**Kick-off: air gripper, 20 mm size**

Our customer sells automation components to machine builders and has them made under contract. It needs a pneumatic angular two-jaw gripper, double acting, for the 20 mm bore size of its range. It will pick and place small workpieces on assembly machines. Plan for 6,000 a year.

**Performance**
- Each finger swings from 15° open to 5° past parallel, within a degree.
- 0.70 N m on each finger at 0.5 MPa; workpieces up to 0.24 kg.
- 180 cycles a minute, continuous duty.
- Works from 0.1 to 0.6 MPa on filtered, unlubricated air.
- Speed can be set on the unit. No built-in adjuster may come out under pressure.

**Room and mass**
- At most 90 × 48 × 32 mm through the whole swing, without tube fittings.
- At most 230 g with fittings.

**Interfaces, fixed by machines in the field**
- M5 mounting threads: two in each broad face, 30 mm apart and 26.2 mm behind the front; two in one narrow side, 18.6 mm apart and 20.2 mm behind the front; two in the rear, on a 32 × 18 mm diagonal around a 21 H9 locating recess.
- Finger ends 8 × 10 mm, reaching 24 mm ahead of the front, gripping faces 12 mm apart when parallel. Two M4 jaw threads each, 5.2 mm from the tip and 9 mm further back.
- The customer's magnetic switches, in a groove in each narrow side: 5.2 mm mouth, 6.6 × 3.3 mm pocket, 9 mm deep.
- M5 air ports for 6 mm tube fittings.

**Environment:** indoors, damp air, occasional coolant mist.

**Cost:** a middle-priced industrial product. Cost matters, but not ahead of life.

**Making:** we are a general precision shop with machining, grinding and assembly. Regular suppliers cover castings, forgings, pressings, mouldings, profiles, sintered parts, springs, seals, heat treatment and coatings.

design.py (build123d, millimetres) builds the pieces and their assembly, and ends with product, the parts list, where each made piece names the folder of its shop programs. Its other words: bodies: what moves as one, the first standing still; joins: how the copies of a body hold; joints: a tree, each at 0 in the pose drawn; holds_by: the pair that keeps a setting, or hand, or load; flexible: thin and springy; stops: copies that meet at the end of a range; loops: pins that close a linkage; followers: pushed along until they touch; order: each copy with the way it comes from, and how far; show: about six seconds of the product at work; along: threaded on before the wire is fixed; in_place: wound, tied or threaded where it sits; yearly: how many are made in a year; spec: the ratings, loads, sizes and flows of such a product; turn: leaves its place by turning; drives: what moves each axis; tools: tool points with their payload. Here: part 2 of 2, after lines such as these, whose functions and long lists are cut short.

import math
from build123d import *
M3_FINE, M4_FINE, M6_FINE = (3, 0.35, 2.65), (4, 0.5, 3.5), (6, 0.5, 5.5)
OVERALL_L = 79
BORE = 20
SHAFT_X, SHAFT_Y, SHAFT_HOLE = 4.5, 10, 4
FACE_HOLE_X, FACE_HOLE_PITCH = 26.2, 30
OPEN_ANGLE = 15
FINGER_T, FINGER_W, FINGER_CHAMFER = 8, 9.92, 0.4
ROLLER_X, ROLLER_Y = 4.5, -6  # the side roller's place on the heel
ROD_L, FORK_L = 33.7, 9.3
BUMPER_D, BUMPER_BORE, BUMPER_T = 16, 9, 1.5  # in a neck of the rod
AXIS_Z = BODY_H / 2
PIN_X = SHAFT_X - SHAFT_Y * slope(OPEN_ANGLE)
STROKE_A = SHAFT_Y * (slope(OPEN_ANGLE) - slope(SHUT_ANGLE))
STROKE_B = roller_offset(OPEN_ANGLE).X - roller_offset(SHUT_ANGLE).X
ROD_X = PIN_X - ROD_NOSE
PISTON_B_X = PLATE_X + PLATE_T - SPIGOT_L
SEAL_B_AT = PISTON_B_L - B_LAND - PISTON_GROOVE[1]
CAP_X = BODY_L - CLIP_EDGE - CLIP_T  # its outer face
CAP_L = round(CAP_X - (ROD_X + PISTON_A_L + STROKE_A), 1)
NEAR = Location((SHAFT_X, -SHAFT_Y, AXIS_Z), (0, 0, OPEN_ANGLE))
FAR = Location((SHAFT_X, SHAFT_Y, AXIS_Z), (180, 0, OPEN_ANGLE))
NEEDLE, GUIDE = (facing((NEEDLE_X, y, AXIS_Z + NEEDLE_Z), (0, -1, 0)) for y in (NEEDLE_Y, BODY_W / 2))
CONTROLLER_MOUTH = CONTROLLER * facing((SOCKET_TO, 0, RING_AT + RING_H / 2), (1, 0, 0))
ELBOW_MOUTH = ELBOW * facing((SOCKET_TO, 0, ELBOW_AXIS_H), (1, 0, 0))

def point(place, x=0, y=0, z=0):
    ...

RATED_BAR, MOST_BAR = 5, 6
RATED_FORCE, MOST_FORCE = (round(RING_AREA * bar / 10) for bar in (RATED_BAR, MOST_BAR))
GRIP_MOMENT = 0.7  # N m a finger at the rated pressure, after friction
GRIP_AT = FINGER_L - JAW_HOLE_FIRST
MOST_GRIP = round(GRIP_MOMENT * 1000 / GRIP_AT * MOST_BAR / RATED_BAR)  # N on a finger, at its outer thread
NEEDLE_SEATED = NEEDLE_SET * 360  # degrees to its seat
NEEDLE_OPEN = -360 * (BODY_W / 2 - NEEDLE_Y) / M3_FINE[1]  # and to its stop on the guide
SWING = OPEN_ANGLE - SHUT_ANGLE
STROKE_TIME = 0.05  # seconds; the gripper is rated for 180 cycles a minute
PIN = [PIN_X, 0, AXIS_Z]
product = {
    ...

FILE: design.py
    "joints": [
        {"name": "piston A", "type": "slide", "on": "body", "moves": "piston A", "at": [ROD_X + ROD_L, 0, AXIS_Z], "axis": [1, 0, 0], "range": [0, STROKE_A]},
        {"name": "piston B", "type": "slide", "on": "body", "moves": "piston B", "at": [PISTON_B_X + SEAL_B_AT, 0, AXIS_Z], "axis": [-1, 0, 0], "range": [0, STROKE_B]},
        {"name": "near finger", "type": "hinge", "on": "body", "moves": "near finger", "at": point(NEAR), "axis": [0, 0, -1], "range": [0, SWING]},
        {"name": "far finger", "type": "hinge", "on": "body", "moves": "far finger", "at": point(FAR), "axis": [0, 0, 1], "range": [0, SWING]},
        {"name": "near side roller", "type": "hinge", "on": "near finger", "moves": "near side roller", "at": point(NEAR, ROLLER_X, ROLLER_Y), "axis": [0, 0, 1]},
        {"name": "far side roller", "type": "hinge", "on": "far finger", "moves": "far side roller", "at": point(FAR, ROLLER_X, ROLLER_Y), "axis": [0, 0, 1]},
        {"name": "upper centre roller", "type": "hinge", "on": "piston A", "moves": "upper centre roller", "at": PIN, "axis": [0, 0, 1]},
        {"name": "lower centre roller", "type": "hinge", "on": "piston A", "moves": "lower centre roller", "at": PIN, "axis": [0, 0, 1]},
        {"name": "needle", "type": "screw", "on": "body", "moves": "needle", "at": point(NEEDLE), "axis": [0, -1, 0], "pitch": M3_FINE[1],
         "range": [NEEDLE_OPEN, NEEDLE_SEATED], "holds_by": ["Needle seal-1", "Body-1"]},
    ],
    "loops": [
        {"between": ["near finger", "upper centre roller"], "at": PIN, "axis": [0, 0, 1], "type": "slot", "along": list(NEAR.y_axis.direction)},
        {"between": ["far finger", "lower centre roller"], "at": PIN, "axis": [0, 0, 1], "type": "slot", "along": list(FAR.y_axis.direction)},
    ],
    # No spring: closing, the air keeps piston B on both side rollers, and opening, they push it back
    "followers": [{"joint": "piston B", "between": ["Thrust plate-1", "Side roller-1"], "toward": 1}],
    "stops": [
        {"joint": "piston A", "at": 0, "between": ["Bumper-1", "Piston B-1"]},
        {"joint": "piston A", "at": STROKE_A, "between": ["Piston A-1", "Cap-1"]},
        {"joint": "needle", "at": NEEDLE_SEATED, "between": ["Speed needle-1", "Body-1"]},
        {"joint": "needle", "at": NEEDLE_OPEN, "between": ["Speed needle-1", "Needle guide-1"]},
    ],
    # Supply: air at 1 to 6 bar from an outside 5/2 valve, through two 6 mm tubes. Nothing is electric; switches would slide into the grooves.
    # Closing, each piston gives 119 N at 5 bar: 59 N x (10 + 6) mm = 0.95 N m a finger, over 0.70 after friction. Opening, piston A gives 157 N.
    # The greased low-friction seals drag with about 8 N, and 19 N at break-out, so the 31 N of 1 bar give the full stroke.
    # Piston B drives only in closing
    "drives": [
        {"joint": "piston A", "by": ["Body-1", "Piston A-1"], "rated": RATED_FORCE, "peak": MOST_FORCE, "speed": round(STROKE_A / STROKE_TIME), "brake": False},
        {"joint": "piston B", "by": ["Body-1", "Piston B-1"], "rated": RATED_FORCE, "peak": MOST_FORCE, "speed": round(STROKE_B / STROKE_TIME), "brake": False},
    ],
    "tools": [{"on": "Finger-1", "at": point(NEAR, -GRIP_AT, FINGER_T / 2), "payload_kg": 0.24}],
    # Lubricated for life with No. 2 lithium grease: a film in the bore, on the rod and on every seal before the pistons go in,
    # and on the centre pin, the needle rollers, the shafts, the arms' slots and the thrust plate as each is fitted. The air needs no oil.
    "order": [
        {"put": ["Body-1"]},
        *[{"put": [f"Ball plug-{k}"], "from": [1, 0, 0], "travel": 10} for k in (1, 2)],
        {"group": "needle", "steps": [
            {"put": ["Speed needle-1"]},
            {"put": ["Needle seal-1"], "from": [0, -1, 0], "travel": 10},
            {"put": ["Needle guide-1"], "from": [0, 1, 0], "travel": 10},
        ]},
        {"put": ["@needle"], "from": [0, 1, 0], "travel": 15},  # with the needle backed out to its stop, the guide is screwed home to 0.8 N m
        {"group": "piston B", "steps": [
            {"put": ["Piston B-1"]},
            {"put": ["Thrust plate-1"], "from": [-1, 0, 0], "travel": 10},
            {"put": ["Rod seal-1"], "from": [1, 0, 0], "travel": 15},
            {"put": ["Piston seal-2"], "from": [1, 0, 0], "travel": 15},
        ]},
        {"group": "pistons", "steps": [
            {"put": ["Piston A-1"]},
            {"put": ["Piston seal-1"], "from": [1, 0, 0], "travel": 10},
            {"put": ["Magnet-1"], "in_place": "opened"},
            {"put": ["Bumper-1"], "from": [-1, 0, 0], "travel": 40},
            {"put": ["@piston B"], "from": [-1, 0, 0], "travel": 40},  # a fitting cone fills the fork and leads the rod seal's lip
            # The rod lies in a nest whose vee reaches into the fork from behind the rollers; both are pushed against it, and the pin drops through
            {"put": ["Centre roller-2"], "from": [-1, 0, 0], "travel": 10},
            {"put": ["Centre roller-1"], "from": [-1, 0, 0], "travel": 10},
            {"put": ["Centre pin-1"], "from": [0, 0, 1], "travel": 20},
            {"put": ["Pin clip-1"], "from": [-1, 0, 0], "travel": 10},
        ]},
        {"put": ["@pistons"], "from": [-1, 0, 0], "travel": 50},
        {"group": "cap", "steps": [{"put": ["Cap-1"]}, {"put": ["Cap seal-1"], "from": [-1, 0, 0], "travel": 10}]},
        {"put": ["@cap"], "from": [1, 0, 0], "travel": 15},
        {"put": ["Circlip-1"], "from": [1, 0, 0], "travel": 10},
        *[step for k, side in ((1, -1), (2, 1)) for step in (
            {"group": f"finger {k}", "steps": [
                {"put": [f"Finger-{k}"]},
                {"put": [f"Side roller-{k}"], "from": [1, side, 0], "travel": 15},
                {"put": [f"Needle roller-{k}"], "from": [0, 0, -side], "travel": 15},
            ]},
            {"put": [f"@finger {k}"], "turn": {"at": PIN, "axis": [0, 0, side], "angle": OPEN_ANGLE}, "from": [0, side, 0], "travel": 30},
            {"put": [f"Finger shaft-{k}"], "from": [0, 0, 1], "travel": 30},
            {"put": [f"Set screw-{k}"], "from": [0, side, 0], "travel": 15},
        )],
        {"put": ["Controller stem-1", "Controller washer-1", "Controller body-1", "Controller adjuster-1", "Controller collar-1"], "from": [0, 1, 0], "travel": 10},
        {"put": ["Elbow stud-1", "Elbow washer-1", "Elbow body-1", "Elbow collar-1"], "from": [0, 1, 0], "travel": 10},
    ],
    "show": [
        {"move": {"piston A": STROKE_A}, "seconds": 1.4},
        {"move": {"piston A": 0}, "seconds": 1.4},
        {"move": {"piston A": SHAFT_X - PIN_X}, "seconds": 0.6},
        {"move": {"piston A": SHAFT_X - PIN_X}, "seconds": 0.8},
        {"move": {"piston A": 0}, "seconds": 0.6},
        {"move": {"piston A": STROKE_A}, "seconds": 0.6},
        {"move": {"piston A": 0}, "seconds": 0.6},
    ],
    "spec": {
        "size": [OVERALL_L, None, None],
        "grams": 201,
        "mates": [["Body-1", "M5"], ["Body-1", f"holes {FACE_HOLE_PITCH}"], ["Finger-1", "M4"], ["Finger-2", "M4"]],
        "work": [{"drive": "piston A", "by": "fluid", "out": "near finger", "travel": SWING, "newtons": GRIP_MOMENT * 1000, "rated": RATED_FORCE}],
        "loads": [
            {"in": "Body-1", "bar": MOST_BAR},
            {"on": "Finger-1", "newtons": MOST_GRIP, "way": list(-NEAR.y_axis.direction), "at": point(NEAR, -GRIP_AT, FINGER_T / 2)},
            {"on": "Finger-2", "newtons": MOST_GRIP, "way": list(-FAR.y_axis.direction), "at": point(FAR, -GRIP_AT, FINGER_T / 2)},
        ],
        "flows": [
            {"of": "air", "bar": MOST_BAR, "in": point(CONTROLLER_MOUTH), "out": [ROD_X + ROD_L - BUMPER_T / 2, 0, AXIS_Z - (BORE + BUMPER_D) / 4], "bore": 1},
            {"of": "air", "bar": MOST_BAR, "in": point(ELBOW_MOUTH), "out": [CAP_X - CAP_L, 0, AXIS_Z], "open": {"needle": 0}, "shut": {"needle": NEEDLE_SEATED}},
        ],
    },
}
